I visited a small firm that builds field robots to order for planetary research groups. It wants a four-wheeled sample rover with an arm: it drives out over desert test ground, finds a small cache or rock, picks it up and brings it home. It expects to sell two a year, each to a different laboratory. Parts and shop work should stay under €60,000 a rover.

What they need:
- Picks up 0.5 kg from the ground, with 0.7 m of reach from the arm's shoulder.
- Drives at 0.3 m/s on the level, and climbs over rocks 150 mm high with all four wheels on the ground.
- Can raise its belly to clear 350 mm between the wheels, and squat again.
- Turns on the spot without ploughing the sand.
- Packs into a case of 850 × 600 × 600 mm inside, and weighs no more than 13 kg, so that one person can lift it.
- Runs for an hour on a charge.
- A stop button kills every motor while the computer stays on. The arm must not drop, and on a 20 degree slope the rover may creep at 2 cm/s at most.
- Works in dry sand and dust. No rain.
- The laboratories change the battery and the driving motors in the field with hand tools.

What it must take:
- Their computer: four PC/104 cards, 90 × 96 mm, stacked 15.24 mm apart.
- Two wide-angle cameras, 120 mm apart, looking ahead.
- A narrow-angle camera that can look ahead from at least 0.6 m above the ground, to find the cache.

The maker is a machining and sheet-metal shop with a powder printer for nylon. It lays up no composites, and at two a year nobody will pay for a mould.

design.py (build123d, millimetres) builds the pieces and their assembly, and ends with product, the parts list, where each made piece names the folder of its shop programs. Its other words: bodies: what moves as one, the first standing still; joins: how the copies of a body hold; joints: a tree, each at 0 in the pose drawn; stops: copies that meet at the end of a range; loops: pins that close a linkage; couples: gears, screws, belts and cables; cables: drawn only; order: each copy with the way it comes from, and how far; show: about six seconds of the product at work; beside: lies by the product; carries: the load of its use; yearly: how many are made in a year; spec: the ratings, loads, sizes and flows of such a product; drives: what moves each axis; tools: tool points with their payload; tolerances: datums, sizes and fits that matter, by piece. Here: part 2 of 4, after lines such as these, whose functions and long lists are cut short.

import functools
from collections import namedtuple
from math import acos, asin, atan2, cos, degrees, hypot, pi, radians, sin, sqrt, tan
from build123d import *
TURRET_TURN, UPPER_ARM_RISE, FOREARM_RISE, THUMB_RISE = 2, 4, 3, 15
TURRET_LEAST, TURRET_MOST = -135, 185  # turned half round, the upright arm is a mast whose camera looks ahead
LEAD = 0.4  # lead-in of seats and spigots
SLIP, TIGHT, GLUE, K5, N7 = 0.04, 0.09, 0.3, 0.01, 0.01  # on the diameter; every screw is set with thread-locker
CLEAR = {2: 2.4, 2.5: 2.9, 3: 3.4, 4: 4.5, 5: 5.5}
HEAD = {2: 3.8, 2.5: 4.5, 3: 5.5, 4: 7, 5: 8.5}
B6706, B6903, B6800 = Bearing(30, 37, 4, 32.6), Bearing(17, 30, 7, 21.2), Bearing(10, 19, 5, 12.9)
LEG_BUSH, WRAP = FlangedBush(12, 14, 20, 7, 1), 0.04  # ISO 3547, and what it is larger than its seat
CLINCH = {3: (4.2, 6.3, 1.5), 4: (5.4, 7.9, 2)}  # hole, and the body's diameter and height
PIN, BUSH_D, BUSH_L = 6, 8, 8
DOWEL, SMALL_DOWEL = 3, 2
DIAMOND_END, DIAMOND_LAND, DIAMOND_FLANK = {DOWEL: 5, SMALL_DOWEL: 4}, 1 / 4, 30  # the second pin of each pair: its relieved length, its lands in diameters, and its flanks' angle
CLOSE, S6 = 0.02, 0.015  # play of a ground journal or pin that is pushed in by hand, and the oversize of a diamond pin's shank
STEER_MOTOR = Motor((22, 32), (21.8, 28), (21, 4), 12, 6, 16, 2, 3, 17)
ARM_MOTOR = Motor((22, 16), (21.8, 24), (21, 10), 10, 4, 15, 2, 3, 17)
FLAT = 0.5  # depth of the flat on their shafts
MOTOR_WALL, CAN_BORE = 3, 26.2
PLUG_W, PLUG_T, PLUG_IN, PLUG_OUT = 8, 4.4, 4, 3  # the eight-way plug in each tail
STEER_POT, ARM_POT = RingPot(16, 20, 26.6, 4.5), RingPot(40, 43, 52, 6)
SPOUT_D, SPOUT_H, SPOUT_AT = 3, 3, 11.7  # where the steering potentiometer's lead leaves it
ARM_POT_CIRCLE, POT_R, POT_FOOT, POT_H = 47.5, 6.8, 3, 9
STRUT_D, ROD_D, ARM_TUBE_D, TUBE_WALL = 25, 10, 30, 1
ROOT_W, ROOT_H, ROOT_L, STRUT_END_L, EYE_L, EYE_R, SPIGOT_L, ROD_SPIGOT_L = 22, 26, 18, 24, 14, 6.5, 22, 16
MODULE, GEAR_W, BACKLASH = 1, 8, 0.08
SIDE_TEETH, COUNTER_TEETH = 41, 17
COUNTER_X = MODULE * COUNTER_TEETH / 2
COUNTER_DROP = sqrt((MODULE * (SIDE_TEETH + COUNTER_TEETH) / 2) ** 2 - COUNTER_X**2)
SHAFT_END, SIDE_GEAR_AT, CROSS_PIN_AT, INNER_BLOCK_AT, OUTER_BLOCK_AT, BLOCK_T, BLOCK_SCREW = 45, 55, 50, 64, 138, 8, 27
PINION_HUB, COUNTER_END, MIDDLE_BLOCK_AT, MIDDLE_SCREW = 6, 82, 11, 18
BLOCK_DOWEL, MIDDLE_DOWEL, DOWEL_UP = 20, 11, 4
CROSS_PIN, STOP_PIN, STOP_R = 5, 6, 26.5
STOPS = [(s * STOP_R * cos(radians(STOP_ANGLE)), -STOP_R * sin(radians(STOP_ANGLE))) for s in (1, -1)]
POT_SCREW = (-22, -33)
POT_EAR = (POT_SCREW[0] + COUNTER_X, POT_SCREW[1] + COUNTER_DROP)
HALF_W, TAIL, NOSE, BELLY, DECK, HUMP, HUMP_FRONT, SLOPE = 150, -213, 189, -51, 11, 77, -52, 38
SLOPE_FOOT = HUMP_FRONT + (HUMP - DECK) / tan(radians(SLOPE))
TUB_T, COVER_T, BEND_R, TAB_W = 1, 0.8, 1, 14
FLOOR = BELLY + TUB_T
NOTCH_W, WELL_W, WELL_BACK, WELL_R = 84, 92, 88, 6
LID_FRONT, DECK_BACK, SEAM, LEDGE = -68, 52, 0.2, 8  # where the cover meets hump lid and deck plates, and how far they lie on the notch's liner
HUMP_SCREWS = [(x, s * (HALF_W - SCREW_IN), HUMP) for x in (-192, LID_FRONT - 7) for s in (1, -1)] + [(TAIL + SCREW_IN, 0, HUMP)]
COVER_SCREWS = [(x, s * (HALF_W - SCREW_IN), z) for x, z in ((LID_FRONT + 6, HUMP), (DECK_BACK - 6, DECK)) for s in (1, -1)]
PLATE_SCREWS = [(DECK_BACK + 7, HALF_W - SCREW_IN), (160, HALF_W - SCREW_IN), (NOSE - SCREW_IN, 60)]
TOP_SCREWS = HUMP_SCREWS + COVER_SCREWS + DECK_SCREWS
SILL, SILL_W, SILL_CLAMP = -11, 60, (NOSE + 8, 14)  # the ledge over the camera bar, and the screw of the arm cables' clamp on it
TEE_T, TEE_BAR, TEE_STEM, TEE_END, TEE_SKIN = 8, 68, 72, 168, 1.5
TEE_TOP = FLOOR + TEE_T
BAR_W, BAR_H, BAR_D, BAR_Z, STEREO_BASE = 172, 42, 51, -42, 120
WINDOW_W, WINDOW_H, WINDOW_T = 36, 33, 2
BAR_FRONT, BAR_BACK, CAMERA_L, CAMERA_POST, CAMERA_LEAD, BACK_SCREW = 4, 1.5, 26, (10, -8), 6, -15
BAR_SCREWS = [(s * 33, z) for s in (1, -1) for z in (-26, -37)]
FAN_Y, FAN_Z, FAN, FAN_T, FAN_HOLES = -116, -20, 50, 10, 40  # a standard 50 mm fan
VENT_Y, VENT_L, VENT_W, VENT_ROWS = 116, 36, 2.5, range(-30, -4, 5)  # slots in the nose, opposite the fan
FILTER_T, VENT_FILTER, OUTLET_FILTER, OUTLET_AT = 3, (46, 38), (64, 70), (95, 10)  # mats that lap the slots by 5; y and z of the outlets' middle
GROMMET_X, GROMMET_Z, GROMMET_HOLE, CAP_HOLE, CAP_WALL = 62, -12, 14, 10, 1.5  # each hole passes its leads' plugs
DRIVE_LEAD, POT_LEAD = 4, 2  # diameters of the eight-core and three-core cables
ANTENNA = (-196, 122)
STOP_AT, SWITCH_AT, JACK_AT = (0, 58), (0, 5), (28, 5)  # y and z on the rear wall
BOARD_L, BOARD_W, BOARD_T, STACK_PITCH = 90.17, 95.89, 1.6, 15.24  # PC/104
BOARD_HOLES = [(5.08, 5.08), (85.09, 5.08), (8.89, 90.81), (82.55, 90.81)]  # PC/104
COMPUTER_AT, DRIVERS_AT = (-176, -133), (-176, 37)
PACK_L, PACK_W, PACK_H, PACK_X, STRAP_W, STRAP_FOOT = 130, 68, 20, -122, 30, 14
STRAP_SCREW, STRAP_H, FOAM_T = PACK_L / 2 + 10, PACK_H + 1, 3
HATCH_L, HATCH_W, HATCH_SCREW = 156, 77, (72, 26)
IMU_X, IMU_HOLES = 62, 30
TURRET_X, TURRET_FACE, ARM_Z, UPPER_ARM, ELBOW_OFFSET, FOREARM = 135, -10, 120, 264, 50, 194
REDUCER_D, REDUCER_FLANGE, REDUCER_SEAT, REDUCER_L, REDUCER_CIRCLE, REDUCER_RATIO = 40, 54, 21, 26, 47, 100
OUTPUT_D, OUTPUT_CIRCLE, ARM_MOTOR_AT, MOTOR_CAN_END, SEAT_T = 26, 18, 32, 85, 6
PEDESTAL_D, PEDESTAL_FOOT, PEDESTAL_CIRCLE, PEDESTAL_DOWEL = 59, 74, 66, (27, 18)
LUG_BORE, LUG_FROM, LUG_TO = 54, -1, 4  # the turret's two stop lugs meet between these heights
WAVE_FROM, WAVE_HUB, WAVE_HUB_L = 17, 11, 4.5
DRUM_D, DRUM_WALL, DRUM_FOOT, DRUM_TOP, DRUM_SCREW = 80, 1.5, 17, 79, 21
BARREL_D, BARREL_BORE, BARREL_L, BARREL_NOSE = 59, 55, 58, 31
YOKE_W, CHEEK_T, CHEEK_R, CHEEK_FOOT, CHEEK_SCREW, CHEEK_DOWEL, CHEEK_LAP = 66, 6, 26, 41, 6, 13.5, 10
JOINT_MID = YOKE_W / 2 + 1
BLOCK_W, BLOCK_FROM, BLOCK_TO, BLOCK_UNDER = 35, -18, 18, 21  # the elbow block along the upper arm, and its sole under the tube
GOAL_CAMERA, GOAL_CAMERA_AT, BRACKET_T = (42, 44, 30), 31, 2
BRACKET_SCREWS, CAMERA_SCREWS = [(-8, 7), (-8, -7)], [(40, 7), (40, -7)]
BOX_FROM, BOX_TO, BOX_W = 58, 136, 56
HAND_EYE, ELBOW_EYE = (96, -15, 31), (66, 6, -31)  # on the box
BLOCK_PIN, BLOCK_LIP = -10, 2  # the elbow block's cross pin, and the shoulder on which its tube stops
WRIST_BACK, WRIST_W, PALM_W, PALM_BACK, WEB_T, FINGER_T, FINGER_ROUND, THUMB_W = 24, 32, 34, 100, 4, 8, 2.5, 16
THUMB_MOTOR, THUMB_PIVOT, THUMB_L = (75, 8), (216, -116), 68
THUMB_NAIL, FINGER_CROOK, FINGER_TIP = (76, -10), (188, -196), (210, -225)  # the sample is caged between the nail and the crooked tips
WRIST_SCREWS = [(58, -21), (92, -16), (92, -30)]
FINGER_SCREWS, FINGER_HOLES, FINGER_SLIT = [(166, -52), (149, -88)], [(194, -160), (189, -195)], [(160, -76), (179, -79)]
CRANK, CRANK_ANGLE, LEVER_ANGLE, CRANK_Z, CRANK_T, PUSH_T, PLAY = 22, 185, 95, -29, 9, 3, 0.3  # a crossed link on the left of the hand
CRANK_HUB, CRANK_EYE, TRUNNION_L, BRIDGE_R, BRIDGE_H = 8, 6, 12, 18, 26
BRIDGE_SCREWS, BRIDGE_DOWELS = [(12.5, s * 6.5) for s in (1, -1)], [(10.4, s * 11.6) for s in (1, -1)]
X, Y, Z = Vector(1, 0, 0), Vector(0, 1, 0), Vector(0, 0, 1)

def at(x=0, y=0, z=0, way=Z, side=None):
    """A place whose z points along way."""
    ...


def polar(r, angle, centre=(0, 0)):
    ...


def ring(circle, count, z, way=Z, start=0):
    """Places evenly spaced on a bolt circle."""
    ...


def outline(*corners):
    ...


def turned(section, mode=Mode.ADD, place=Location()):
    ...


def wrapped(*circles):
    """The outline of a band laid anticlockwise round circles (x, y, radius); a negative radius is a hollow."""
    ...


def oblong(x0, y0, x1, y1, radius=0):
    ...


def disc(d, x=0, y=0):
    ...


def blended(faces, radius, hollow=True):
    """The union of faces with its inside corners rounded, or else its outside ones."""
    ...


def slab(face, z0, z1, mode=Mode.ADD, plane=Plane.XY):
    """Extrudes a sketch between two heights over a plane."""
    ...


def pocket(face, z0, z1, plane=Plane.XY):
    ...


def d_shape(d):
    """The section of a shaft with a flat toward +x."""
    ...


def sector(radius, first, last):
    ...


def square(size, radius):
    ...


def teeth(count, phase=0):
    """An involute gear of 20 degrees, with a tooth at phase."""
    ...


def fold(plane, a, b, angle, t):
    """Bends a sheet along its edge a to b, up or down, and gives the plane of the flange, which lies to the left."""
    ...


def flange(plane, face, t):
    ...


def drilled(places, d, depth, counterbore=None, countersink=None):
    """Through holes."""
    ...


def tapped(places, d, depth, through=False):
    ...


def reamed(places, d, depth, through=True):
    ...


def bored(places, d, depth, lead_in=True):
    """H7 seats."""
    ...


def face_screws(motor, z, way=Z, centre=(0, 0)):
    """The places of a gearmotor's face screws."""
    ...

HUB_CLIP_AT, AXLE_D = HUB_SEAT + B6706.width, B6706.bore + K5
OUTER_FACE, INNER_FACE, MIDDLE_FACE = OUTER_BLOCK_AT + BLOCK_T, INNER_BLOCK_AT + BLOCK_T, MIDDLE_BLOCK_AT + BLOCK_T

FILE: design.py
SIDE_TIP, COUNTER_TIP = MODULE * (SIDE_TEETH + 2), MODULE * (COUNTER_TEETH + 2)
SIDE_GEAR_SECTION = [(B6706.bore, SHAFT_END, -LEAD), (36, SHAFT_END, -0.3), (36, SIDE_GEAR_AT), (SIDE_TIP, SIDE_GEAR_AT), (SIDE_TIP, SIDE_GEAR_AT + GEAR_W),
                     (B6706.land, SIDE_GEAR_AT + GEAR_W), (B6706.land, INNER_BLOCK_AT), (B6706.bore, INNER_BLOCK_AT, -0.3)]


def make_side_gear():
    with BuildPart() as p:
        turned(SIDE_GEAR_SECTION)
        pocket(disc(60) - teeth(SIDE_TEETH), SIDE_GEAR_AT, SIDE_GEAR_AT + GEAR_W)
        reamed([at(18, 0, CROSS_PIN_AT, X)], CROSS_PIN, 36)
    return p.part


COUNTER_PINION_SECTION = [(PIN, -PINION_HUB), (12, -PINION_HUB, -0.3), (12, 0), (COUNTER_TIP, 0), (COUNTER_TIP, GEAR_W), (PIN, GEAR_W, -0.3)]
PINION_PLACES = (SIDE_GEAR_AT, -GEAR_W / 2)


def make_counter_pinion():
    with BuildPart() as p:
        turned(COUNTER_PINION_SECTION)
        pocket(disc(30) - teeth(COUNTER_TEETH), 0, GEAR_W)
        reamed([at(6, 0, -PINION_HUB / 2, X)], 2, 12)
    return p.part


COUNTER_CLIP_AT, FAR_CLIP_AT = INNER_FACE + 0.2, -MIDDLE_FACE - 0.2
COUNTERSHAFT_SECTION = [(0, FAR_CLIP_AT - 2.3), (PIN - SLIP, FAR_CLIP_AT - 2.3, -0.3),
                        *[(d, FAR_CLIP_AT - z) for d, z in ((PIN - SLIP, 0.75), (5, 0.75), (5, 0), (PIN - SLIP, 0))],
                        *[(d, COUNTER_CLIP_AT + z) for d, z in ((PIN - SLIP, 0), (5, 0), (5, 0.75), (PIN - SLIP, 0.75))], (PIN - SLIP, COUNTER_END, -0.3), (0, COUNTER_END)]
POT_AT = INNER_FACE + POT_FOOT


def make_countershaft():
    with BuildPart() as p:
        turned(COUNTERSHAFT_SECTION)
        pocket(oblong(PIN / 2 - FLAT - 0.02, -5, 5, 5), POT_AT - 0.5, COUNTER_END)
        reamed([at(PIN / 2, 0, z - PINION_HUB / 2, X) for z in PINION_PLACES], 2, PIN)
    return p.part


def bearing_block(z0, seat):
    """A pillow block that stands on the T, on a dowel and a diamond pin."""
    foot = TEE_BAR / 2 - 2
    slab(wrapped((-foot, TEE_TOP, 0), (foot, TEE_TOP, 0), (foot - 6, -16, 6), (0, 0, 22), (6 - foot, -16, 6)), z0, z0 + BLOCK_T)
    pocket(disc(35), z0, z0 + BLOCK_T)
    bored([seat], B6706.outside - N7, B6706.width)
    tapped([at(s * BLOCK_SCREW, TEE_TOP, z0 + BLOCK_T / 2, -Y) for s in (1, -1)], 3, 8)
    reamed([at(s * BLOCK_DOWEL, TEE_TOP, z0 + BLOCK_T / 2, -Y) for s in (1, -1)], DOWEL, DOWEL_UP + 0.3, through=False)


def make_outer_block():
    with BuildPart() as p:
        bearing_block(OUTER_BLOCK_AT, at(z=OUTER_FACE))
        pocket(oblong(-21, TEE_TOP + 7, 21, -23, 4), OUTER_BLOCK_AT, OUTER_FACE)
    return p.part


def make_inner_block():
    with BuildPart() as p:
        bearing_block(INNER_BLOCK_AT, at(z=INNER_BLOCK_AT, way=-Z))
        reamed([at(-COUNTER_X, -COUNTER_DROP, INNER_BLOCK_AT, -Z)], BUSH_D, BLOCK_T)
        reamed([at(*c, INNER_BLOCK_AT, -Z) for c in STOPS], STOP_PIN, BLOCK_T)
        tapped([at(*POT_SCREW, INNER_FACE)], 2.5, BLOCK_T, through=True)
    return p.part


def make_middle_block():
    """Carries both countershafts beside the pinions by which they mesh."""
    foot = MIDDLE_SCREW + 4.5
    with BuildPart() as p:
        slab(outline((-foot, TEE_TOP), (foot, TEE_TOP), (foot, 8 - COUNTER_DROP, 8), (-foot, 8 - COUNTER_DROP, 8)), MIDDLE_BLOCK_AT, MIDDLE_FACE)
        reamed([at(s * COUNTER_X, -COUNTER_DROP, MIDDLE_FACE) for s in (1, -1)], BUSH_D, BLOCK_T)
        tapped([at(s * MIDDLE_SCREW, TEE_TOP, MIDDLE_BLOCK_AT + BLOCK_T / 2, -Y) for s in (1, -1)], 3, 8)
        reamed([at(s * MIDDLE_DOWEL, TEE_TOP, MIDDLE_BLOCK_AT + BLOCK_T / 2, -Y) for s in (1, -1)], DOWEL, DOWEL_UP + 0.3, through=False)
    return p.part


# ======== Body

BLOCK_SCREWS = [(a * BLOCK_SCREW, b * (y + BLOCK_T / 2)) for y in (INNER_BLOCK_AT, OUTER_BLOCK_AT) for b in (1, -1) for a in (1, -1)]
PEDESTAL_SCREWS = [polar(PEDESTAL_CIRCLE / 2, 45 + 90 * k, (TURRET_X, 0)) for k in range(4)]
IMU_SCREWS = [(IMU_X, s * IMU_HOLES / 2) for s in (1, -1)]
MIDDLE_SCREWS = [(a * MIDDLE_SCREW, b * (MIDDLE_BLOCK_AT + BLOCK_T / 2)) for a in (1, -1) for b in (1, -1)]
TEE_SCREWS = BLOCK_SCREWS + MIDDLE_SCREWS + PEDESTAL_SCREWS + IMU_SCREWS
PEDESTAL_DOWELS = [(s * PEDESTAL_DOWEL[0], s * PEDESTAL_DOWEL[1]) for s in (1, -1)]
TEE_PAIRS = [[(a * x, b * (y + BLOCK_T / 2)) for a in (1, -1)] for x, y in ((BLOCK_DOWEL, INNER_BLOCK_AT), (BLOCK_DOWEL, OUTER_BLOCK_AT), (MIDDLE_DOWEL, MIDDLE_BLOCK_AT)) for b in (1, -1)]
TEE_PAIRS += [[(TURRET_X + x, y) for x, y in PEDESTAL_DOWELS]]
HATCH_SCREWS = [(a * HATCH_SCREW[0], b * HATCH_SCREW[1]) for a in (1, -1) for b in (1, -1)]
STACK_SCREWS = [(x + a, y + b) for x, y in (COMPUTER_AT, DRIVERS_AT) for a, b in BOARD_HOLES]
STRAP_SCREWS = [(PACK_X + s * STRAP_SCREW, 0) for s in (1, -1)]
FAN_SCREWS = [(FAN_Y + a * FAN_HOLES / 2, FAN_Z + b * FAN_HOLES / 2) for a in (1, -1) for b in (1, -1)]


def make_load_tee():
    """Links both shoulders and the arm."""
    bar, stem, end, wall = TEE_BAR / 2, TEE_STEM / 2, HALF_W - 3, 2.5
    with BuildPart() as p:
        slab(outline((-bar, -end, 2), (bar, -end, 2), (bar, -stem, 8), (TEE_END, -stem, 4), (TEE_END, stem, 4), (bar, stem, 8), (bar, end, 2), (-bar, end, 2)), FLOOR, TEE_TOP)
        bays = [(-bar + wall, s * a, bar - wall, s * b) for s in (1, -1) for a, b in ((MIDDLE_FACE, INNER_BLOCK_AT), (INNER_FACE, OUTER_BLOCK_AT - 1))]
        bays += [(-bar + wall, -MIDDLE_BLOCK_AT, bar - wall, MIDDLE_BLOCK_AT)]
        bays += [(a, -stem + wall, b, stem - wall) for a, b in ((bar, IMU_X - 4), (IMU_X + 4, TURRET_X - 30), (TURRET_X - 20.5, TURRET_X + 20.5))]
        for bay in bays:
            pocket(oblong(*bay, 5.5), FLOOR, TEE_TOP - TEE_SKIN)
            across = min(abs(bay[2] - bay[0]), abs(bay[3] - bay[1]))
            if across > 30:
                pocket(disc(round(across) - 14, (bay[0] + bay[2]) / 2, (bay[1] + bay[3]) / 2), FLOOR, TEE_TOP)
        for s in (1, -1):  # between their dowels the bearing blocks are ribs themselves
            pocket(oblong(4 - BLOCK_DOWEL, s * (INNER_BLOCK_AT + wall), BLOCK_DOWEL - 4, s * (end - wall), 5.5), FLOOR, TEE_TOP - TEE_SKIN)
        reamed([at(*c, FLOOR, -Z) for pair in TEE_PAIRS for c in pair], DOWEL, TEE_T)
        drilled([at(*c, FLOOR, -Z) for c in TEE_SCREWS], CLEAR[3], TEE_T)
    return p.part


def tab(wall, a, b, height):
    """Folded in from the top of a wall, for the cover's screws."""
    a, b = sorted((a, b))
    flange(fold(wall, (a, height), (b, height), 90, TUB_T), outline((0, 0), (b - a, 0), (b - a, TAB_W, 2), (0, TAB_W, 2)), TUB_T)


def make_tub():
    """Belly and walls."""
    back = TUB_T + BEND_R
    x0, x1, y, z0 = TAIL + back, NOSE - back, HALF_W - back, BELLY + back
    high, low = HUMP - COVER_T - z0, DECK - COVER_T - z0
    slope = lambda z: HUMP_FRONT + (HUMP - z0 - z) / tan(radians(SLOPE)) - 1.8
    with BuildPart() as p:
        belly = Plane.XY.offset(BELLY)
        flange(belly, oblong(x0, -y, x1, y), TUB_T)
        wall = fold(belly, (x0, -y), (x0, y), 90, TUB_T)
        flange(wall, oblong(0, 0, 2 * y, high - back), TUB_T)
        tab(wall, y - 8, y + 8, high - back)
        wall, well = fold(belly, (x1, y), (x1, -y), 90, TUB_T), SILL - back - z0
        flange(wall, oblong(0, 0, 2 * y, low - back) - oblong(y - WELL_W / 2, well, y + WELL_W / 2, high, 3), TUB_T)
        flange(fold(wall, (y - SILL_W / 2, well), (y + SILL_W / 2, well), -90, TUB_T), outline((0, 0), (SILL_W, 0), (SILL_W, TAB_W, 4), (0, TAB_W, 4)), TUB_T)
        drilled([at(*SILL_CLAMP, SILL)], CLINCH[4][0], TUB_T)
        for s in (1, -1):
            tab(wall, y + s * 50, y + s * 70, low - back)
        side = [(x0, 0), (x1, 0), (x1, 2), (NOSE, 2), (NOSE, low - back), (slope(low - back), low - back), (slope(high - back), high - back), (TAIL, high - back), (TAIL, 2), (x0, 2)]
        for s, start, end in ((1, x0, x1), (-1, x1, x0)):
            wall = fold(belly, (start, s * y), (end, s * y), 90, TUB_T)
            flange(wall, outline(*[(s * (x - start), h) for x, h in side]), TUB_T)
            for a, b, h in ((TAIL + 6, HUMP_FRONT - 4, high), (SLOPE_FOOT + 7, NOSE - 6, low)):
                tab(wall, s * (a - start), s * (b - start), h - back)
            drilled([at(0, s * HALF_W, 0, Y * s)], B6706.outside + 3, TUB_T)
            drilled([at(k * GROMMET_X, s * HALF_W, GROMMET_Z, Y * s) for k in (1, -1)], GROMMET_HOLE, TUB_T)
        drilled([at(x, y, z - COVER_T) for x, y, z in TOP_SCREWS], CLINCH[3][0], TUB_T)
        drilled([at(*c, FLOOR) for c in TEE_SCREWS + STACK_SCREWS + STRAP_SCREWS], CLEAR[3], TUB_T)
        pocket(oblong(PACK_X - PACK_L / 2 - 1, -PACK_W / 2 - 1, PACK_X + PACK_L / 2 + 1, PACK_W / 2 + 1, 1), BELLY, FLOOR)  # the battery's hatch
        drilled([at(PACK_X + a, b, FLOOR) for a, b in HATCH_SCREWS], CLINCH[3][0], TUB_T)
        for z in VENT_ROWS:
            pocket(oblong(VENT_Y - VENT_L / 2, z - VENT_W / 2, VENT_Y + VENT_L / 2, z + VENT_W / 2, VENT_W / 2), NOSE - TUB_T, NOSE, Plane.YZ)
        drilled([at(NOSE, *c, X) for c in BAR_SCREWS + FAN_SCREWS], CLEAR[3], TUB_T)
        drilled([at(NOSE, FAN_Y, FAN_Z, X)], FAN - 3, TUB_T)
        drilled([at(NOSE, s * STEREO_BASE / 2, BAR_Z + CAMERA_LEAD, X) for s in (1, -1)], GROMMET_HOLE, TUB_T)
        drilled([at(TAIL, *STOP_AT, -X)], 16, TUB_T)
        drilled([at(TAIL, *JACK_AT, -X)], 8, TUB_T)
        rear = [oblong(SWITCH_AT[0] - 9.5, SWITCH_AT[1] - 6.35, SWITCH_AT[0] + 9.5, SWITCH_AT[1] + 6.35)]
        rear += [oblong(c - 2, -20, c + 2, 40, 2) for s in (1, -1) for c in range(s * 70, s * 130, s * 10)]  # the fan's outlets
        for opening in rear:
            pocket(opening, TAIL, TAIL + TUB_T, Plane.YZ)
    return p.part


def make_cover():
    """The slope, with a strip of the hump and one of the deck. It stays on: hump lid and deck plates come off with the arm stowed."""
    inner, outer = BEND_R * tan(radians(SLOPE / 2)), (BEND_R + COVER_T) * tan(radians(SLOPE / 2))
    run, deck = (HUMP - DECK) / sin(radians(SLOPE)) - inner - outer, DECK_BACK - SLOPE_FOOT - inner
    side, brow = HALF_W - NOTCH_W / 2, HUMP_FRONT - outer
    with BuildPart() as p:
        top = Plane.XY.offset(HUMP - COVER_T)
        flange(top, oblong(LID_FRONT, -HALF_W, brow, HALF_W), COVER_T)
        for y in (-NOTCH_W / 2, HALF_W):
            slope = fold(top, (brow, y), (brow, y - side), -SLOPE, COVER_T)
        flange(slope, oblong(0, 0, 2 * HALF_W, run) - oblong(side, -1, side + NOTCH_W, run - 5), COVER_T)  # a lip at the notch's foot
        flange(fold(slope, (0, run), (2 * HALF_W, run), SLOPE, COVER_T), oblong(0, 0, 2 * HALF_W, deck), COVER_T)
        drilled([at(*c) for c in COVER_SCREWS], 4.2, COVER_T)
    return p.part


def make_hump_lid():
    """Over the fuse, the boards and their plugs. With the arm stowed it slides forward from under the goal camera, and out to the left."""
    with BuildPart() as p:
        slab(outline((TAIL, -HALF_W, 1), (LID_FRONT - SEAM, -HALF_W), (LID_FRONT - SEAM, HALF_W), (TAIL, HALF_W, 1)), HUMP - COVER_T, HUMP)
        drilled([at(*c) for c in HUMP_SCREWS], 4.2, COVER_T)
        drilled([at(*ANTENNA, HUMP)], 6.5, COVER_T)
    return p.part


def make_deck_plate():
    """The left half of the deck, about z = 0; turned over, it is the right half. Both go on once the arm's leads are laid."""
    back = DECK_BACK + SEAM
    with BuildPart() as p:
        slab(outline((back, SEAM / 2), (WELL_BACK, SEAM / 2), (WELL_BACK, WELL_W / 2, WELL_R), (NOSE, WELL_W / 2), (NOSE, HALF_W, 1), (back, HALF_W)), -COVER_T / 2, COVER_T / 2)
        drilled([at(*c, COVER_T / 2) for c in PLATE_SCREWS], 4.2, COVER_T)
    return p.part


def make_notch_liner():
    """Floor, back and cheeks of the notch in the slope; bonded under the cover, beyond which it makes a ledge for the lid and one for the deck plates."""
    back, z = COVER_T + BEND_R, DECK - 2 * COVER_T
    x0, y, high = HUMP_FRONT + 1, NOTCH_W / 2 - 0.2 - back, HUMP - COVER_T - z - 2 * back
    toe, ledge = SLOPE_FOOT - 8, x0 - back - BEND_R - LID_FRONT + LEDGE
    rise = lambda x: (SLOPE_FOOT - x) * tan(radians(SLOPE)) + DECK - z - back - 0.5
    with BuildPart() as p:
        floor = Plane.XY.offset(z)
        flange(floor, outline((x0, -y), (DECK_BACK + LEDGE, -y, 2), (DECK_BACK + LEDGE, y, 2), (x0, y)), COVER_T)
        wall = fold(floor, (x0, -y), (x0, y), 90, COVER_T)
        flange(wall, oblong(0, 0, 2 * y, high), COVER_T)
        flange(fold(wall, (0, high), (2 * y, high), -90, COVER_T), outline((0, 0), (2 * y, 0), (2 * y, ledge, 2), (0, ledge, 2)), COVER_T)
        for s, start, end in ((1, x0, toe), (-1, toe, x0)):
            cheek = [(x0, 0), (toe, 0), (toe, rise(toe)), (x0, rise(x0))]
            flange(fold(floor, (start, s * y), (end, s * y), 90, COVER_T), outline(*[(s * (x - start), h) for x, h in cheek]), COVER_T)
    return p.part


def make_battery_strap():
    """A hat over the pack, with its crown on z = 0 and its feet toward +z"""
    x, y, w, leg = PACK_L / 2 - BEND_R + 0.1, PACK_W / 2 - BEND_R + 0.6, STRAP_W / 2, STRAP_H - TUB_T - 2 * BEND_R
    with BuildPart() as p:
        crown = Plane.XY.offset(-TUB_T)
        flange(crown, blended([oblong(-x, -w, x, w), oblong(-w, -y, w, y)], 3), TUB_T)
        for s in (1, -1):
            flange(fold(crown, (-s * w, s * y), (s * w, s * y), 90, TUB_T), outline((0, 0), (STRAP_W, 0), (STRAP_W, 12, 3), (0, 12, 3)), TUB_T)
            side = fold(crown, (s * x, s * STRAP_W / 2), (s * x, -s * STRAP_W / 2), 90, TUB_T)
            flange(side, oblong(0, 0, STRAP_W, leg), TUB_T)
            foot = STRAP_FOOT
            flange(fold(side, (0, leg), (STRAP_W, leg), -90, TUB_T), outline((0, 0), (STRAP_W, 0), (STRAP_W, foot, 3), (0, foot, 3)), TUB_T)
        drilled([at(s * STRAP_SCREW, 0, STRAP_H) for s in (1, -1)], CLEAR[3], TUB_T)
    return p.part


def make_battery_hatch():
    """The pack lies on it, and comes out through the belly with the arm stowed and the power dead"""
    with BuildPart() as p:
        slab(oblong(-HATCH_L / 2, -HATCH_W / 2, HATCH_L / 2, HATCH_W / 2, 4), 0, TUB_T)
        for s in (1, -1):
            pocket(oblong(s * (STRAP_SCREW - 4), -4, s * HATCH_L, 4, 4), 0, TUB_T)
        drilled([at(*c, TUB_T) for c in HATCH_SCREWS], CLEAR[3], TUB_T)
    return p.part


LENSES = (STEREO_BASE / 2, -STEREO_BASE / 2)
CAMERA_BACK = BAR_D - BAR_FRONT - 0.3 - CAMERA_L
NOSE_SCREWS = [(a, b - BAR_Z) for a, b in BAR_SCREWS]
BACK_SCREWS = [(s * BAR_SCREWS[0][0], BACK_SCREW) for s in (1, -1)]


def camera_screws(x, z):
    return [at(x + s * CAMERA_POST[0], CAMERA_POST[1], z, -Z) for s in (1, -1)]


def make_camera_bar():
    """z forward from the nose, y up. Two camera boxes with a cross-braced web between them."""
    x, y, wall, web = BAR_W / 2, BAR_H / 2, 1.5, BAR_SCREWS[0][0] - 3
    with BuildPart() as p:
        slab(oblong(-x, -y, x, y, 1.5), BAR_BACK, BAR_D)
        pocket(oblong(-web, wall - y, web, y - wall, 5.5), 0, BAR_D - BAR_FRONT)
        for s, lens in zip((1, -1), LENSES):
            pocket(oblong(s * (web + 6), wall - y, s * (x - wall), y - wall, 5.5), 0, BAR_D - BAR_FRONT)
            pocket(oblong(lens - WINDOW_W / 2 - 0.2, -WINDOW_H / 2 - 0.2, lens + WINDOW_W / 2 + 0.2, WINDOW_H / 2 + 0.2, 2.2), BAR_D - WINDOW_T, BAR_D)
            pocket(disc(20, lens), BAR_D - BAR_FRONT, BAR_D)
            pocket(outline((s * 3, 0, 2.2), (s * 38, 18, 2.2), (s * 38, -18, 2.2)), BAR_D - BAR_FRONT + wall, BAR_D)
            pocket(outline((0, s * 1.5, 2.2), (35, s * 19.5, 2.2), (-35, s * 19.5, 2.2)), BAR_D - BAR_FRONT + wall, BAR_D)
        tapped([at(*c, BAR_BACK, -Z) for c in NOSE_SCREWS + BACK_SCREWS], 3, 7)
    return p.part


def make_camera_back():
    """Shuts the bar against sand. Both cameras stand on its posts and come out with it"""
    with BuildPart() as p:
        slab(oblong(-BAR_W / 2, -BAR_H / 2, BAR_W / 2, BAR_H / 2, 1.5), 0, BAR_BACK)
        for lens in LENSES:
            for s in (1, -1):
                slab(disc(8, lens + s * CAMERA_POST[0], CAMERA_POST[1]), BAR_BACK, CAMERA_BACK)
            drilled(camera_screws(lens, 0), CLEAR[2], CAMERA_BACK, counterbore=(4.6, CAMERA_BACK - 4))
            pocket(disc(GROMMET_HOLE + 7, lens, CAMERA_LEAD), 0, BAR_BACK)
        drilled([at(*c, BAR_BACK) for c in NOSE_SCREWS + BACK_SCREWS], CLEAR[3], BAR_BACK)
    return p.part


def make_board():
    """The bare PC/104 outline of the amplifier and power boards"""
    with BuildPart() as p:
        slab(oblong(0, 0, BOARD_L, BOARD_W), 0, BOARD_T)
        drilled([at(*c, BOARD_T) for c in BOARD_HOLES], 3.2, BOARD_T)
    return p.part


def make_leg_amplifier():
    return make_board()


def make_arm_amplifier():
    return make_board()


def make_power_board():
    return make_board()



SEAT_FROM = REDUCER_SEAT - SEAT_T
REDUCER_SCREWS = functools.partial(ring, REDUCER_CIRCLE, 4, start=45)
OUTPUT_SCREWS = functools.partial(ring, OUTPUT_CIRCLE, 6)
ARM_SPIGOT = ARM_TUBE_D - 2 * TUBE_WALL - GLUE
STOP_LUG = (360 - TURRET_MOST + TURRET_LEAST) / 2  # the angle that each of the turret's two lugs takes up
PEDESTAL_SECTION = [(PEDESTAL_D - 3, TEE_TOP, -0.3), (PEDESTAL_FOOT, TEE_TOP, -0.3), (PEDESTAL_FOOT, TEE_TOP + 7, -0.6), (PEDESTAL_D, TEE_TOP + 7, 1), (PEDESTAL_D, LUG_TO), (LUG_BORE, LUG_TO), (LUG_BORE, TURRET_FACE + 1),
                    (OUTPUT_D, TURRET_FACE + 1, -0.3), (OUTPUT_D, TURRET_FACE), (0, TURRET_FACE), (0, TURRET_FACE - 3), (PEDESTAL_D - 3, TURRET_FACE - 3)]


def arm_pot_screws(z, way):
    return [at(*polar(ARM_POT_CIRCLE / 2, a), z, way) for a in (-60, -120)]


def stop_lug(middle, z0, z1):
    """Cuts a rim away but for one lug."""
    pocket(disc(PEDESTAL_D + 2) - sector(PEDESTAL_D, middle - STOP_LUG / 2, middle + STOP_LUG / 2), z0, z1)


def make_pedestal():
    with BuildPart() as p:
        turned(PEDESTAL_SECTION)
        stop_lug(180, TURRET_FACE + 1, LUG_TO)
        tapped(ring(PEDESTAL_CIRCLE, 4, TEE_TOP, -Z, 45), 3, 7, through=True)
        reamed([at(*c, TEE_TOP, -Z) for c in PEDESTAL_DOWELS], DOWEL, DOWEL_UP + 0.3, through=False)
        drilled(OUTPUT_SCREWS(TURRET_FACE), CLEAR[3], 3)
        drilled(arm_pot_screws(TURRET_FACE + 1, Z), CLEAR[2], 4)
    return p.part


PLATE_SPIGOT = DRUM_D - 2 * DRUM_WALL - 0.16
TURRET_PLATE_SECTION = [(REDUCER_D, TURRET_FACE + SEAT_FROM, -0.3), (LUG_BORE, TURRET_FACE + SEAT_FROM), (LUG_BORE, LUG_FROM), (PEDESTAL_D, LUG_FROM),
                        (PEDESTAL_D, DRUM_FOOT - 4), (DRUM_D + 2, DRUM_FOOT - 4, -0.6), (DRUM_D + 2, DRUM_FOOT, -0.3), (PLATE_SPIGOT, DRUM_FOOT),
                        (PLATE_SPIGOT, DRUM_SCREW + 3.5, -LEAD), (65, DRUM_SCREW + 3.5, -0.3), (65, DRUM_FOOT - 2), (BARREL_BORE, DRUM_FOOT - 2),
                        (BARREL_BORE, TURRET_FACE + REDUCER_SEAT), (REDUCER_D, TURRET_FACE + REDUCER_SEAT, -LEAD)]


def drum_screws(d):
    return [Rot(0, 0, 90 * k) * at(d / 2, 0, DRUM_SCREW, X) for k in range(4)]


def make_turret_plate():
    with BuildPart() as p:
        turned(TURRET_PLATE_SECTION)
        stop_lug(180 - STOP_LUG - TURRET_MOST, LUG_FROM, TURRET_FACE + SEAT_FROM)
        tapped(REDUCER_SCREWS(TURRET_FACE + REDUCER_SEAT), 3, SEAT_T, through=True)
        tapped(drum_screws(PLATE_SPIGOT), 3, 6.1, through=True)
    return p.part


DRUM_SECTION = [(DRUM_D - 2 * DRUM_WALL, DRUM_FOOT, -0.3), (DRUM_D, DRUM_FOOT), (DRUM_D, DRUM_TOP + CHEEK_LAP), (32, DRUM_TOP + CHEEK_LAP), (32, DRUM_TOP - 3), (DRUM_D - 2 * DRUM_WALL, DRUM_TOP - 3, 1)]


def cheek_screws(y, z):
    return [at(a * CHEEK_SCREW, b * y, z, Y * b) for b in (1, -1) for a in (1, -1)]


def make_turret_drum():
    with BuildPart() as p:
        turned(DRUM_SECTION)
        lugs = [oblong(-17, s * (YOKE_W / 2 - 7), 17, s * YOKE_W / 2, 1) for s in (1, -1)]
        pocket(disc(DRUM_D + 2) - lugs, DRUM_TOP, DRUM_TOP + CHEEK_LAP)
        tapped(cheek_screws(YOKE_W / 2, DRUM_TOP + CHEEK_LAP / 2), 4, 7, through=True)
        reamed([at(s * CHEEK_DOWEL, YOKE_W / 2, DRUM_TOP + CHEEK_LAP / 2, Y) for s in (1, -1)], 3, 7)
        drilled(drum_screws(DRUM_D), CLEAR[3], DRUM_WALL + 0.1)
    return p.part


MOTOR_CAN_SECTION = [(22, REDUCER_L - 0.8), (OUTPUT_D + 0.4 - SLIP, REDUCER_L - 0.8, -0.3), (OUTPUT_D + 0.4 - SLIP, REDUCER_L), (REDUCER_FLANGE, REDUCER_L, -0.3), (REDUCER_FLANGE, REDUCER_L + 3, -0.3),
                     (AXLE_D, REDUCER_L + 3, 1), (AXLE_D, JOINT_MID + YOKE_W / 2 + 5), (29, JOINT_MID + YOKE_W / 2 + 7), (29, MOTOR_CAN_END, -0.3), (CAN_BORE, MOTOR_CAN_END, -0.3), (CAN_BORE, ARM_MOTOR_AT),
                     (ARM_MOTOR.pilot, ARM_MOTOR_AT), (ARM_MOTOR.pilot, ARM_MOTOR_AT - MOTOR_WALL), (22, ARM_MOTOR_AT - MOTOR_WALL)]


def make_motor_can():
    """Centres a gearmotor on its reducer, and is the joint's second journal"""
    with BuildPart() as p:
        turned(MOTOR_CAN_SECTION)
        drilled(REDUCER_SCREWS(REDUCER_L, -Z), CLEAR[3], 3)
        drilled(face_screws(ARM_MOTOR, ARM_MOTOR_AT - MOTOR_WALL, -Z), CLEAR[2], MOTOR_WALL)
    return p.part

def make_barrel():
    """The housing of the shoulder and of the elbow, with the spigot for its tube toward +x."""
    z0, z1 = JOINT_MID - BARREL_L / 2, JOINT_MID + BARREL_L / 2
    with BuildPart() as p:
        slab(wrapped((0, 0, BARREL_D / 2), (BARREL_NOSE - 0.5, -16.5, 0.5), (BARREL_NOSE - 0.5, 16.5, 0.5)), z0, z1)
        slab(disc(ARM_SPIGOT, 0, JOINT_MID), BARREL_NOSE, BARREL_NOSE + SPIGOT_L, plane=Plane.YZ)
        pocket(disc(BARREL_BORE), z0, SEAT_FROM)
        pocket(disc(BARREL_BORE), REDUCER_SEAT, z1)
        pocket(disc(23, 0, JOINT_MID), 24, BARREL_NOSE + SPIGOT_L, Plane.YZ)
        bored([at(z=REDUCER_SEAT)], REDUCER_D, SEAT_T)
        tapped(REDUCER_SCREWS(SEAT_FROM, -Z), 3, SEAT_T, through=True)
        reamed([at(BARREL_NOSE + SPIGOT_L / 2, 0, JOINT_MID + ARM_SPIGOT / 2)], DOWEL, ARM_SPIGOT + 0.5)
    return p.part


def cheek():
    """z = 0 is the face toward the barrel; the foot is toward -y."""
    slab(wrapped((0, 0, CHEEK_R), (-16, 2 - CHEEK_FOOT, 2), (16, 2 - CHEEK_FOOT, 2)), 0, CHEEK_T)
    drilled([at(s * CHEEK_SCREW, CHEEK_LAP / 2 - CHEEK_FOOT, CHEEK_T) for s in (1, -1)], CLEAR[4], CHEEK_T)


def make_drive_cheek():
    with BuildPart() as p:
        cheek()
        bored([at(way=-Z)], OUTPUT_D, 1)
        reamed([at(s * CHEEK_DOWEL, CHEEK_LAP / 2 - CHEEK_FOOT, 0, -Z) for s in (1, -1)], 3, CHEEK_T)
        drilled(OUTPUT_SCREWS(CHEEK_T), CLEAR[3], CHEEK_T, counterbore=(6, 2))
        drilled(arm_pot_screws(CHEEK_T, Z), CLEAR[2], CHEEK_T, counterbore=(4.2, 2))
    return p.part


def make_bearing_cheek():
    with BuildPart() as p:
        cheek()
        pocket(disc(35), 0, CHEEK_T)
        bored([at(way=-Z)], B6706.outside - N7, B6706.width)
    return p.part


BLOCK_TOP = ELBOW_OFFSET - CHEEK_FOOT + CHEEK_LAP


def make_elbow_block():
    """z along the upper arm from under the elbow's axis, y toward that axis."""
    half = [(12, -BLOCK_UNDER, 3), (BLOCK_W / 2, -8, 8), (BLOCK_W / 2, BLOCK_TOP - CHEEK_LAP, 5.5), (YOKE_W / 2, BLOCK_TOP - CHEEK_LAP), (YOKE_W / 2, BLOCK_TOP)]
    with BuildPart() as p:
        slab(outline(*half, *[(-x, *rest) for x, *rest in half[::-1]]), BLOCK_FROM, BLOCK_TO)
        bored([at(z=BLOCK_FROM, way=-Z)], ARM_TUBE_D + GLUE, BLOCK_TO - BLOCK_LIP - BLOCK_FROM)
        pocket(disc(ARM_TUBE_D - 2 * TUBE_WALL), BLOCK_FROM, BLOCK_TO)
        reamed([at(BLOCK_W / 2, 0, BLOCK_PIN, X)], DOWEL, BLOCK_W)
        tapped([at(b * YOKE_W / 2, BLOCK_TOP - CHEEK_LAP / 2, a * CHEEK_SCREW, X * b) for a in (1, -1) for b in (1, -1)], 4, 8)
        reamed([at(YOKE_W / 2, BLOCK_TOP - CHEEK_LAP / 2, s * CHEEK_DOWEL, X) for s in (1, -1)], 3, 5.2, through=False)
        tapped([at(b, -BLOCK_UNDER, a, -Y) for a, b in BRACKET_SCREWS], 3, 8.6, through=True)
    return p.part


def make_camera_bracket():
    with BuildPart() as p:
        slab(oblong(BRACKET_SCREWS[0][0] - 6, -13, CAMERA_SCREWS[0][0] + 6, 13, 3), 0, BRACKET_T)
        drilled([at(*c, BRACKET_T) for c in BRACKET_SCREWS + CAMERA_SCREWS], CLEAR[3], BRACKET_T)
    return p.part


def make_forearm_box():
    """x along the forearm, y up. An empty shell with two open eyes, which grip the hand's and the elbow's cable."""
    side = lambda w: outline((BOX_FROM + w, w - 24, 3), (BOX_TO - w, w - 24, 3), (BOX_TO - w, 20 - w / 2, 3), (BOX_TO - 24 - w / 2, 33 - w, 3), (BOX_FROM + w, 33 - w, 3))
    with BuildPart() as p:
        slab(side(0), -BOX_W / 2, BOX_W / 2)
        for x, y, z in (HAND_EYE, ELBOW_EYE):
            slab(Pos(y, z) * (disc(8) - disc(DRIVE_LEAD) - oblong(-1.6, 0, 1.6, 5 if z > 0 else -5)), x - 4, x + 4, plane=Plane.YZ)
        pocket(side(1.6), 1.6 - BOX_W / 2, BOX_W / 2 - 1.6)
        pocket(disc(ARM_TUBE_D + GLUE), BOX_FROM, BOX_TO, Plane.YZ)
    return p.part


# ======== Hand

WEB_FACE = WEB_T - PALM_W / 2
WRIST_STEP = WEB_FACE + 7
CRANK_TIP, LEVER_TIP = polar(CRANK, CRANK_ANGLE, THUMB_MOTOR), polar(CRANK, LEVER_ANGLE, THUMB_PIVOT)
PUSH = Vector(*LEVER_TIP) - Vector(*CRANK_TIP)
PUSH_L = PUSH.length
BRIDGE = Pos(*THUMB_MOTOR, -PALM_W / 2) * Rot(0, 0, CRANK_ANGLE - degrees(acos((CRANK_HUB - CRANK_EYE) / CRANK)))  # x square to the open crank's flank


def make_wrist():
    """Bonded into the forearm."""
    with BuildPart() as p:
        body = outline((-WRIST_BACK, -17), (14, -17, 8), (44, -30, 8), (PALM_BACK, -37), (PALM_BACK, -6), (58, -6, 8), (36, 17, 8), (-WRIST_BACK, 17))
        slab(body, -WRIST_W / 2, WRIST_W / 2)
        slab(disc(42), WRIST_W / 2, WRIST_W / 2 + 12)
        slab(disc(ARM_SPIGOT), -WRIST_BACK - SPIGOT_L, -WRIST_BACK, plane=Plane.YZ)
        pocket(disc(25), -WRIST_BACK - SPIGOT_L, -WRIST_BACK + 1, Plane.YZ)
        pocket(disc(36) - disc(14), WRIST_W / 2 + 1.5, WRIST_W / 2 + 12)
        pocket(oblong(48, -50, PALM_BACK, 20), -WRIST_W / 2, WEB_FACE)
        pocket(outline((-20, -14.5, 4.5), (15, -14.5, 6), (52, -30, 4.5), (52, -4, 5), (34, 14.5, 6), (-20, 14.5, 4.5)), -WRIST_W / 2, WRIST_W / 2 - 2)
        pocket(oblong(54, -50, PALM_BACK, 20), WRIST_STEP, WRIST_W / 2)
        tapped([at(*c, WEB_FACE, -Z) for c in WRIST_SCREWS], 3, WRIST_STEP - WEB_FACE, through=True)
        reamed([at(-WRIST_BACK - SPIGOT_L / 2, 0, ARM_SPIGOT / 2)], DOWEL, ARM_SPIGOT + 0.5)
    return p.part


def make_palm():
    """Carries the fingers; its web laps the wrist and holds the thumb's gearmotor."""
    mx, my = THUMB_MOTOR
    with BuildPart() as p:
        slab(outline((PALM_BACK, -4, 1), (PALM_BACK, -60, 6), (112, -90, 6), (157, -97, 4), (176, -44, 4), (140, -8, 8)), -PALM_W / 2, PALM_W / 2)
        slab(outline((50, -29, 4), (PALM_BACK, -37, 4.5), (PALM_BACK, -45), (PALM_BACK + 8, -45), (PALM_BACK + 8, -8), (PALM_BACK - 4, -2, 5), (mx + 16, my + BRIDGE_R + 1, 14), (mx - 20, my + BRIDGE_R + 1, 14), (50, -12, 5)), -PALM_W / 2, WEB_FACE)
        slab(disc(28, 120, -42), PALM_W / 2, PALM_W / 2 + 10)
        pocket(disc(22, 120, -42) - disc(9, 120, -42), PALM_W / 2 + 2, PALM_W / 2 + 10)
        pocket(outline((102, -6.2, 4.5), (102, -59.6, 6), (113.4, -88.2, 5), (144.5, -93, 4.1), (144.5, -83.5, 4), (159.6, -83.5, 4.1), (169.3, -56.5, 4.1), (161.5, -56.5, 1.5),
                       (161.5, -32.3, 5), (139, -9.9, 6)), -PALM_W / 2, PALM_W / 2 - 1.5)
        tapped([BRIDGE * at(*c, 0, -Z) for c in BRIDGE_SCREWS], 2.5, WEB_T, through=True)
        reamed([BRIDGE * at(*c, 0, -Z) for c in BRIDGE_DOWELS], SMALL_DOWEL, WEB_T)
        reamed([at(mx, my, -PALM_W / 2, -Z)], STEER_MOTOR.pilot, WEB_T)
        drilled(face_screws(STEER_MOTOR, -PALM_W / 2, -Z, THUMB_MOTOR), CLEAR[2], WEB_T)
        drilled([at(*c, -PALM_W / 2, -Z) for c in WRIST_SCREWS], CLEAR[3], WEB_T)
        for s in (1, -1):
            tapped([at(*c, s * PALM_W / 2, Z * s) for c in FINGER_SCREWS], 3, 9)
    return p.part


def make_finger():
    """Its blade is hollow, and open at the back for the powder to run out"""
    (px, py), (cx, cy), (tx, ty) = THUMB_PIVOT, FINGER_CROOK, FINGER_TIP
    with BuildPart() as p:
        slab(outline((161, -42, 5), (140, -84, 8), (141, -126, 6), (187, -152, 8), (cx - 8, cy - 2, 24), (tx - 5, ty - 5, 4), (tx + 5, ty + 3, 4), (cx + 7, cy + 2, 14), (208, -135, 20), (205, -100), (201, -42, 10)), 0, FINGER_T)
        slab(wrapped((px, py, 7.5), (198, py, 14)), 0, FINGER_T)
        fillet(p.edges().filter_by(Plane.XY), FINGER_ROUND)
        pocket(outline((175, -47, 3), (197, -47, 3), (203, -131, 6), (190, -146, 3), (150, -125, 3), (150, -118), (136, -118), (136, -98), (158, -96, 3), (158, -66, 3), (175, -60, 3)), 2, FINGER_T - 2)
        drilled([at(*c, FINGER_T) for c in FINGER_SCREWS], CLEAR[3], FINGER_T)
        drilled([at(px, py, FINGER_T)], PIN + 0.3, FINGER_T)
        drilled([at(*c, FINGER_T) for c in FINGER_HOLES], 3, FINGER_T)
        pocket(wrapped(*[(*c, 1) for c in FINGER_SLIT]), 0, FINGER_T)
    return p.part


def make_thumb():
    """Its pivot is at the origin, and it points along x."""
    lever = polar(CRANK, LEVER_ANGLE - THUMB_RISE)
    with BuildPart() as p:
        slab(wrapped((0, 0, 9), (36, -22, -13), (THUMB_L, 1, 11), (42, 22, -14)), -THUMB_W / 2, THUMB_W / 2)
        fillet(p.edges().filter_by(Plane.XY), 2 * FINGER_ROUND)
        slab(wrapped((THUMB_L, 1, 8), (*THUMB_NAIL, 5)), -THUMB_W / 2 + 2, THUMB_W / 2 - 2)
        slab(wrapped((0, 0, 7.5), (*lever, 8)), -THUMB_W / 2, THUMB_W / 2)
        slab(disc(14), PLAY - PALM_W / 2, PALM_W / 2 - PLAY)
        slab(disc(16, *lever), CRANK_Z, -THUMB_W / 2)
        drilled([at(z=PALM_W / 2)], PIN + 0.3, PALM_W)
        drilled([at(*lever, THUMB_W / 2)], PIN + 0.3, THUMB_W / 2 - CRANK_Z)
    return p.part


def make_crank():
    """Its arm points to -x; a set screw bears on the gearhead's flat, and its trunnion runs in the bridge."""
    with BuildPart() as p:
        slab(wrapped((0, 0, CRANK_HUB), (-CRANK, 0, CRANK_EYE)), 0, CRANK_T)
        slab(disc(B6800.land), B6800.width - TRUNNION_L, 0)
        slab(disc(B6800.bore - SLIP), -TRUNNION_L, 0)
        pocket(d_shape(STEER_MOTOR.shaft), 0, CRANK_T)
        pocket(disc(7), -TRUNNION_L, 0)
        reamed([at(-CRANK, 0, CRANK_T)], PIN, CRANK_T)
        tapped([at(CRANK_HUB, 0, CRANK_T / 2, X)], 3, 5.5, through=True)
    return p.part


BRIDGE_SEAT = CRANK_Z - TRUNNION_L + B6800.width + PALM_W / 2


def make_crank_bridge():
    """Its bearing takes seven tenths of the push rod's force off the gearhead. The hand finds its zero by opening against its foot"""
    foot = (disc(2 * BRIDGE_R) & oblong(CRANK_HUB, -BRIDGE_R, 2 * BRIDGE_R, BRIDGE_R))
    toe = sqrt(BRIDGE_R**2 - CRANK_HUB**2)
    with BuildPart() as p:
        slab(foot - disc(22), BRIDGE_SEAT, 0)
        slab(foot, -BRIDGE_H, BRIDGE_SEAT)
        slab(wrapped((0, 0, 12), (CRANK_HUB, -toe, 0), (CRANK_HUB + 1, 0, 0), (CRANK_HUB, toe, 0)), -BRIDGE_H, BRIDGE_SEAT)
        bored([at(z=BRIDGE_SEAT)], B6800.outside - N7, B6800.width)
        pocket(disc(17), BRIDGE_SEAT - B6800.width - 0.5, BRIDGE_SEAT)
        drilled([at(*c) for c in BRIDGE_SCREWS], CLEAR[2.5], BRIDGE_H)
        reamed([at(*c) for c in BRIDGE_DOWELS], SMALL_DOWEL, 4.3, through=False)
    return p.part


def make_push_rod():
    with BuildPart() as p:
        slab(blended([oblong(0, -4.5, PUSH_L, 4.5), disc(12), disc(12, PUSH_L)], 8), 0, PUSH_T)
        reamed([at(x, 0, PUSH_T) for x in (0, PUSH_L)], PIN, PUSH_T)
    return p.part


# ======== Bought parts

def hexagon(flats):
    return outline(*[polar(flats / sqrt(3), 60 * k) for k in range(6)])


def make_sleeve(bore, outside, z0, z1):
    with BuildPart() as p:
        slab(disc(outside) - disc(bore), z0, z1)
    return p.part


def make_cap_screw(d, length):
    with BuildPart() as p:
        turned([(0, -length), (d, -length, -0.12 * d), (d, 0), (HEAD[d], 0), (HEAD[d], d, -0.08 * d), (0, d)])
        pocket(hexagon(0.8 * d), 0.45 * d, d)
    return p.part


def make_button_screw(d, length):
    with BuildPart() as p:
        turned([(0, -length), (d, -length, -0.12 * d), (d, 0), (1.9 * d, 0), (1.9 * d, 0.1 * d), (1.45 * d, 0.38 * d), (0.8 * d, 0.55 * d), (0, 0.55 * d)])
        pocket(hexagon(0.62 * d), 0.15 * d, d)
    return p.part


def make_countersunk_screw(d, length):
    with BuildPart() as p:
        turned([(0, -length), (d, -length, -0.1 * d), (d, -0.62 * d), (2.24 * d, 0), (0, 0)])
        pocket(hexagon(0.6 * d), -0.4 * d, 0)
    return p.part


def make_dowel(d, length):
    with BuildPart() as p:
        turned([(0, 0), (d, 0, -0.1 * d), (d, length, -0.1 * d), (0, length)])
    return p.part


def make_diamond_pin(d, length):
    """Its shank is pressed into an H7 seat. The upper end bears by two lands toward +y and -y, and gives way along x"""
    shank, land = length - DIAMOND_END[d], DIAMOND_LAND * d / 2
    waist = land + sqrt((d - CLOSE) ** 2 / 4 - land**2) * tan(radians(DIAMOND_FLANK))
    tip = waist / tan(radians(DIAMOND_FLANK))
    with BuildPart() as p:
        turned([(0, 0), (d + S6, 0, -0.1 * d), (d + S6, shank), (d - CLOSE, shank), (d - CLOSE, length, -0.1 * d), (0, length)])
        pocket(disc(2 * d) - outline((waist, 0), (0, tip), (-waist, 0), (0, -tip)), shank, length)
    return p.part


def make_set_screw(d, length):
    with BuildPart() as p:
        turned([(0, -length), (d, -length, -0.12 * d), (d, 0), (0, 0)])
        pocket(hexagon(0.5 * d), -0.52 * d, 0)
    return p.part


def make_dog_screw(s):
    """The shoulder behind its point is on z = 0."""
    top = s.length - s.point_l
    with BuildPart() as p:
        turned([(0, -s.point_l), (s.point - SLIP, -s.point_l, -0.2), (s.point - SLIP, 0), (s.d, 0, -0.12 * s.d), (s.d, top), (0, top)])
        pocket(hexagon(0.5 * s.d), top - 0.52 * s.d, top)
    return p.part


def make_shoulder_screw(s):
    with BuildPart() as p:
        turned([(0, -s.length - s.reach), (s.thread, -s.length - s.reach, -0.12 * s.thread), (s.thread, -s.length), (s.d - 0.02, -s.length, -0.2), (s.d - 0.02, 0), (s.head, 0), (s.head, s.head_h, -0.3), (0, s.head_h)])
        pocket(hexagon(0.5 * s.d), 1, s.head_h)
    return p.part


def make_flanged_bush(b):
    """Its flange's running face is on z = 0."""
    with BuildPart() as p:
        turned([(b.bore, -b.length), (b.outside + WRAP, -b.length, -0.3), (b.outside + WRAP, -b.t), (b.flange, -b.t), (b.flange, 0), (b.bore, 0, 1)])
    return p.part


def make_lock_nut():
    with BuildPart() as p:
        add(make_nut(3, 5.5, 2.4))
        turned([(3, 2.4), (5.2, 2.4), (5.2, 4, -0.4), (3, 4)])
    return p.part


def make_nut(d, flats, height):
    with BuildPart() as p:
        slab(hexagon(flats) - disc(d), 0, height)
    return p.part


def make_clinch_nut(d):
    shank, body, height = CLINCH[d]
    with BuildPart() as p:
        turned([(d, -0.9), (shank, -0.9), (shank, 0), (body, 0), (body, height), (d, height)])
    return p.part


def make_clip(groove, outside, t):
    with BuildPart() as p:
        slab(disc(outside) - disc(groove), 0, t)
        pocket(outline((0, -0.42 * groove), (outside, -0.42 * groove), (outside, 0.42 * groove), (0, 0.42 * groove)), 0, t)
    return p.part


def make_snap_ring(groove, outside, t):
    with BuildPart() as p:
        slab(disc(outside) - disc(groove), 0, t)
        pocket(oblong(0, -1.5, outside, 1.5), 0, t)
    return p.part


def make_inner_ring(b):
    return make_sleeve(b.bore, b.land, 0, b.width)


def make_outer_ring(b):
    """With its balls and seals."""
    with BuildPart() as p:
        race = b.outside - (b.land - b.bore)
        turned([(race, 0), (b.outside, 0), (b.outside, b.width), (race, b.width), (race, b.width - 0.3), (b.land + 0.1, b.width - 0.3), (b.land + 0.1, 0.3), (race, 0.3)])
    return p.part


def motor_length(m):
    return m.head[1] + m.motor[1] + m.tail[1]


def make_gearmotor(m):
    """Its face is on z = 0 and its shaft points to +z."""
    with BuildPart() as p:
        z = 0
        for d, length in (m.head, m.motor, m.tail):
            slab(disc(d), z - length, z)
            z -= length
        slab(disc(m.pilot - 0.02), 0, 1.5)
        pocket(disc(m.shaft + 0.06), -8, 2)
        pocket(disc(12.1), -8, -4)
        pocket(Pos(0, m.socket) * plug_outline(0.05), z, z + PLUG_IN)
        tapped(face_screws(m, 0), m.screw, 5)
    return p.part


def plug_outline(play=0):
    """Keyed by one cut corner."""
    x, y = PLUG_W / 2 + play, PLUG_T / 2 + play
    return outline((-x, -y), (x, -y), (x, y, -1.2), (-x, y))


def make_motor_plug():
    with BuildPart() as p:
        slab(plug_outline(0.05), -PLUG_OUT, PLUG_IN)
    return p.part


def make_motor_shaft(m):
    with BuildPart() as p:
        turned([(0, -7.95), (12, -7.95), (12, -4.05), (m.shaft - 0.02, -4.05), (m.shaft - 0.02, m.reach, -0.3), (0, m.reach)])
        pocket(oblong(m.shaft / 2 - FLAT - 0.01, -5, 5, 5), 3, m.reach)
    return p.part


def make_reducer_case():
    """Circular spline and cross-roller bearing."""
    with BuildPart() as p:
        turned([(OUTPUT_D + 0.06, 2), (REDUCER_D - 0.02, 2, -0.5), (REDUCER_D - 0.02, REDUCER_SEAT), (REDUCER_FLANGE, REDUCER_SEAT), (REDUCER_FLANGE, REDUCER_L),
                (OUTPUT_D + 0.4, REDUCER_L), (OUTPUT_D + 0.4, 10), (OUTPUT_D + 0.06, 10)])
        drilled(REDUCER_SCREWS(REDUCER_L), CLEAR[3], REDUCER_L - REDUCER_SEAT)
    return p.part


def make_flexspline():
    """With the output flange."""
    with BuildPart() as p:
        turned([(0, 0), (OUTPUT_D - 0.02, 0, -0.3), (OUTPUT_D - 0.02, REDUCER_L - 1), (24.6, REDUCER_L - 1), (24.6, 10), (0, 10)])
        tapped(OUTPUT_SCREWS(0, -Z), 3, 6)
    return p.part


WAVE_SCREW = at(WAVE_HUB / 2, 0, WAVE_FROM + WAVE_HUB_L / 2, X)


def make_wave_generator():
    """A set screw in its hub holds it on the motor's flat against the pull into the cup, about 30 N."""
    with BuildPart() as p:
        slab(disc(24.5), WAVE_FROM + WAVE_HUB_L, REDUCER_L - 1)
        slab(disc(WAVE_HUB), WAVE_FROM, WAVE_FROM + WAVE_HUB_L)
        pocket(d_shape(ARM_MOTOR.shaft), WAVE_FROM, REDUCER_L)
        tapped([WAVE_SCREW], 3, 4, through=True)
    return p.part


def make_potentiometer():
    """Round its shaft's axis; its ear stands on z = 0."""
    with BuildPart() as p:
        slab(wrapped((0, 0, POT_R), (*POT_EAR, 3.5)) - disc(10.06), POT_FOOT, POT_H)
        slab(disc(7, *POT_EAR), 0, POT_FOOT + 1)
        drilled([at(*POT_EAR, POT_H)], CLEAR[2.5], POT_H)
    return p.part


def make_potentiometer_rotor():
    with BuildPart() as p:
        slab(disc(10) - d_shape(PIN), 0, POT_H - POT_FOOT)
    return p.part


def make_ring_pot(pot, screws=()):
    with BuildPart() as p:
        slab(disc(pot.outside) - disc(pot.rotor + 0.06), 0, pot.height)
        if screws:
            tapped(screws, 2, pot.height, through=True)
    return p.part


def make_steering_pot():
    with BuildPart() as p:
        add(make_ring_pot(STEER_POT))
        slab(disc(SPOUT_D, SPOUT_AT), STEER_POT.height, STEER_POT.height + SPOUT_H)
    return p.part


def make_steering_pot_rotor():
    with BuildPart() as p:
        slab(disc(STEER_POT.rotor) - d_shape(STEER_POT.bore), 0, STEER_POT.height)
    return p.part


def make_stereo_camera():
    """Its back is on z = 0."""
    with BuildPart() as p:
        slab(square(28, 2), 0, CAMERA_L)
        turned([(0, CAMERA_L - 1), (12, CAMERA_L - 3), (14, CAMERA_L - 3), (14, CAMERA_L), (0, CAMERA_L)], Mode.SUBTRACT)  # M12 lens
        tapped(camera_screws(0, 0), 2, 5)
    return p.part


def make_window():
    with BuildPart() as p:
        slab(oblong(-WINDOW_W / 2, -WINDOW_H / 2, WINDOW_W / 2, WINDOW_H / 2, 2), 0, WINDOW_T)
    return p.part


def make_goal_camera():
    """Its back is on z = 0, and it looks toward -z."""
    length, width, depth = GOAL_CAMERA
    with BuildPart() as p:
        slab(oblong(GOAL_CAMERA_AT - length / 2, -width / 2, GOAL_CAMERA_AT + length / 2, width / 2, 5), -depth, 0)
        fillet(p.edges().group_by(Axis.Z)[0], 3)
        slab(disc(18, GOAL_CAMERA_AT), -depth - 2, -depth)
        pocket(disc(14, GOAL_CAMERA_AT), -depth - 2, 4 - depth)
        tapped([at(*c) for c in CAMERA_SCREWS], 3, 6)
    return p.part


def fan_holes(z):
    return ring(FAN_HOLES * sqrt(2), 4, z, start=45)


def make_fan():
    with BuildPart() as p:
        slab(oblong(-FAN / 2, -FAN / 2, FAN / 2, FAN / 2, 4) - disc(FAN - 3), 0, FAN_T)
        slab(disc(24), 0, FAN_T - 0.5)
        for k in range(7):
            slab(Rot(0, 0, k * 360 / 7) * outline((9, -3), (22, -3), (19, 11), (9, 4)), 3, 7)
        for k in range(3):
            slab(Rot(0, 0, k * 120) * oblong(0, -1, FAN / 2 - 1, 1), 0, 1.5)
        drilled(fan_holes(FAN_T), CLEAR[3], FAN_T)
    return p.part


def make_fan_guard():
    with BuildPart() as p:
        for d in (18, 33, 48):
            slab(disc(d) - disc(d - 2.4), 0, 1.2)
        for k in range(4):
            slab(Rot(0, 0, 45 + 90 * k) * oblong(8.5, -0.6, FAN_HOLES / sqrt(2), 0.6), 0, 1.2)
            slab(disc(6.4, *polar(FAN_HOLES / sqrt(2), 45 + 90 * k)), 0, 1.2)
        drilled(fan_holes(1.2), CLEAR[3], 1.2)
    return p.part


def make_filter(length, width, holes=()):
    """A mat whose face toward the wall is on z = 0."""
    with BuildPart() as p:
        slab(oblong(-length / 2, -width / 2, length / 2, width / 2, 4), 0, FILTER_T)
        if holes:
            drilled(holes, CLEAR[3], FILTER_T)
    return p.part


def make_computer_board(chips):
    """A PC/104 card with its bus socket, an edge header and chips (x, y, size, height)."""
    with BuildPart() as p:
        add(make_board())
        slab(oblong(14, 2.5, 76, 12.5), BOARD_T, BOARD_T + 11)
        slab(oblong(BOARD_L - 8, 18, BOARD_L, 78), BOARD_T, BOARD_T + 9)
        for x, y, size, height in chips:
            slab(oblong(x - size / 2, y - size / 2, x + size / 2, y + size / 2), BOARD_T, BOARD_T + height)
    return p.part


def make_standoff(length):
    with BuildPart() as p:
        slab(hexagon(5), 0, length)
        turned([(0, length - 1), (3, length - 1), (3, length + 6, -0.3), (0, length + 6)])
        pocket(disc(3), 0, 6)
    return p.part
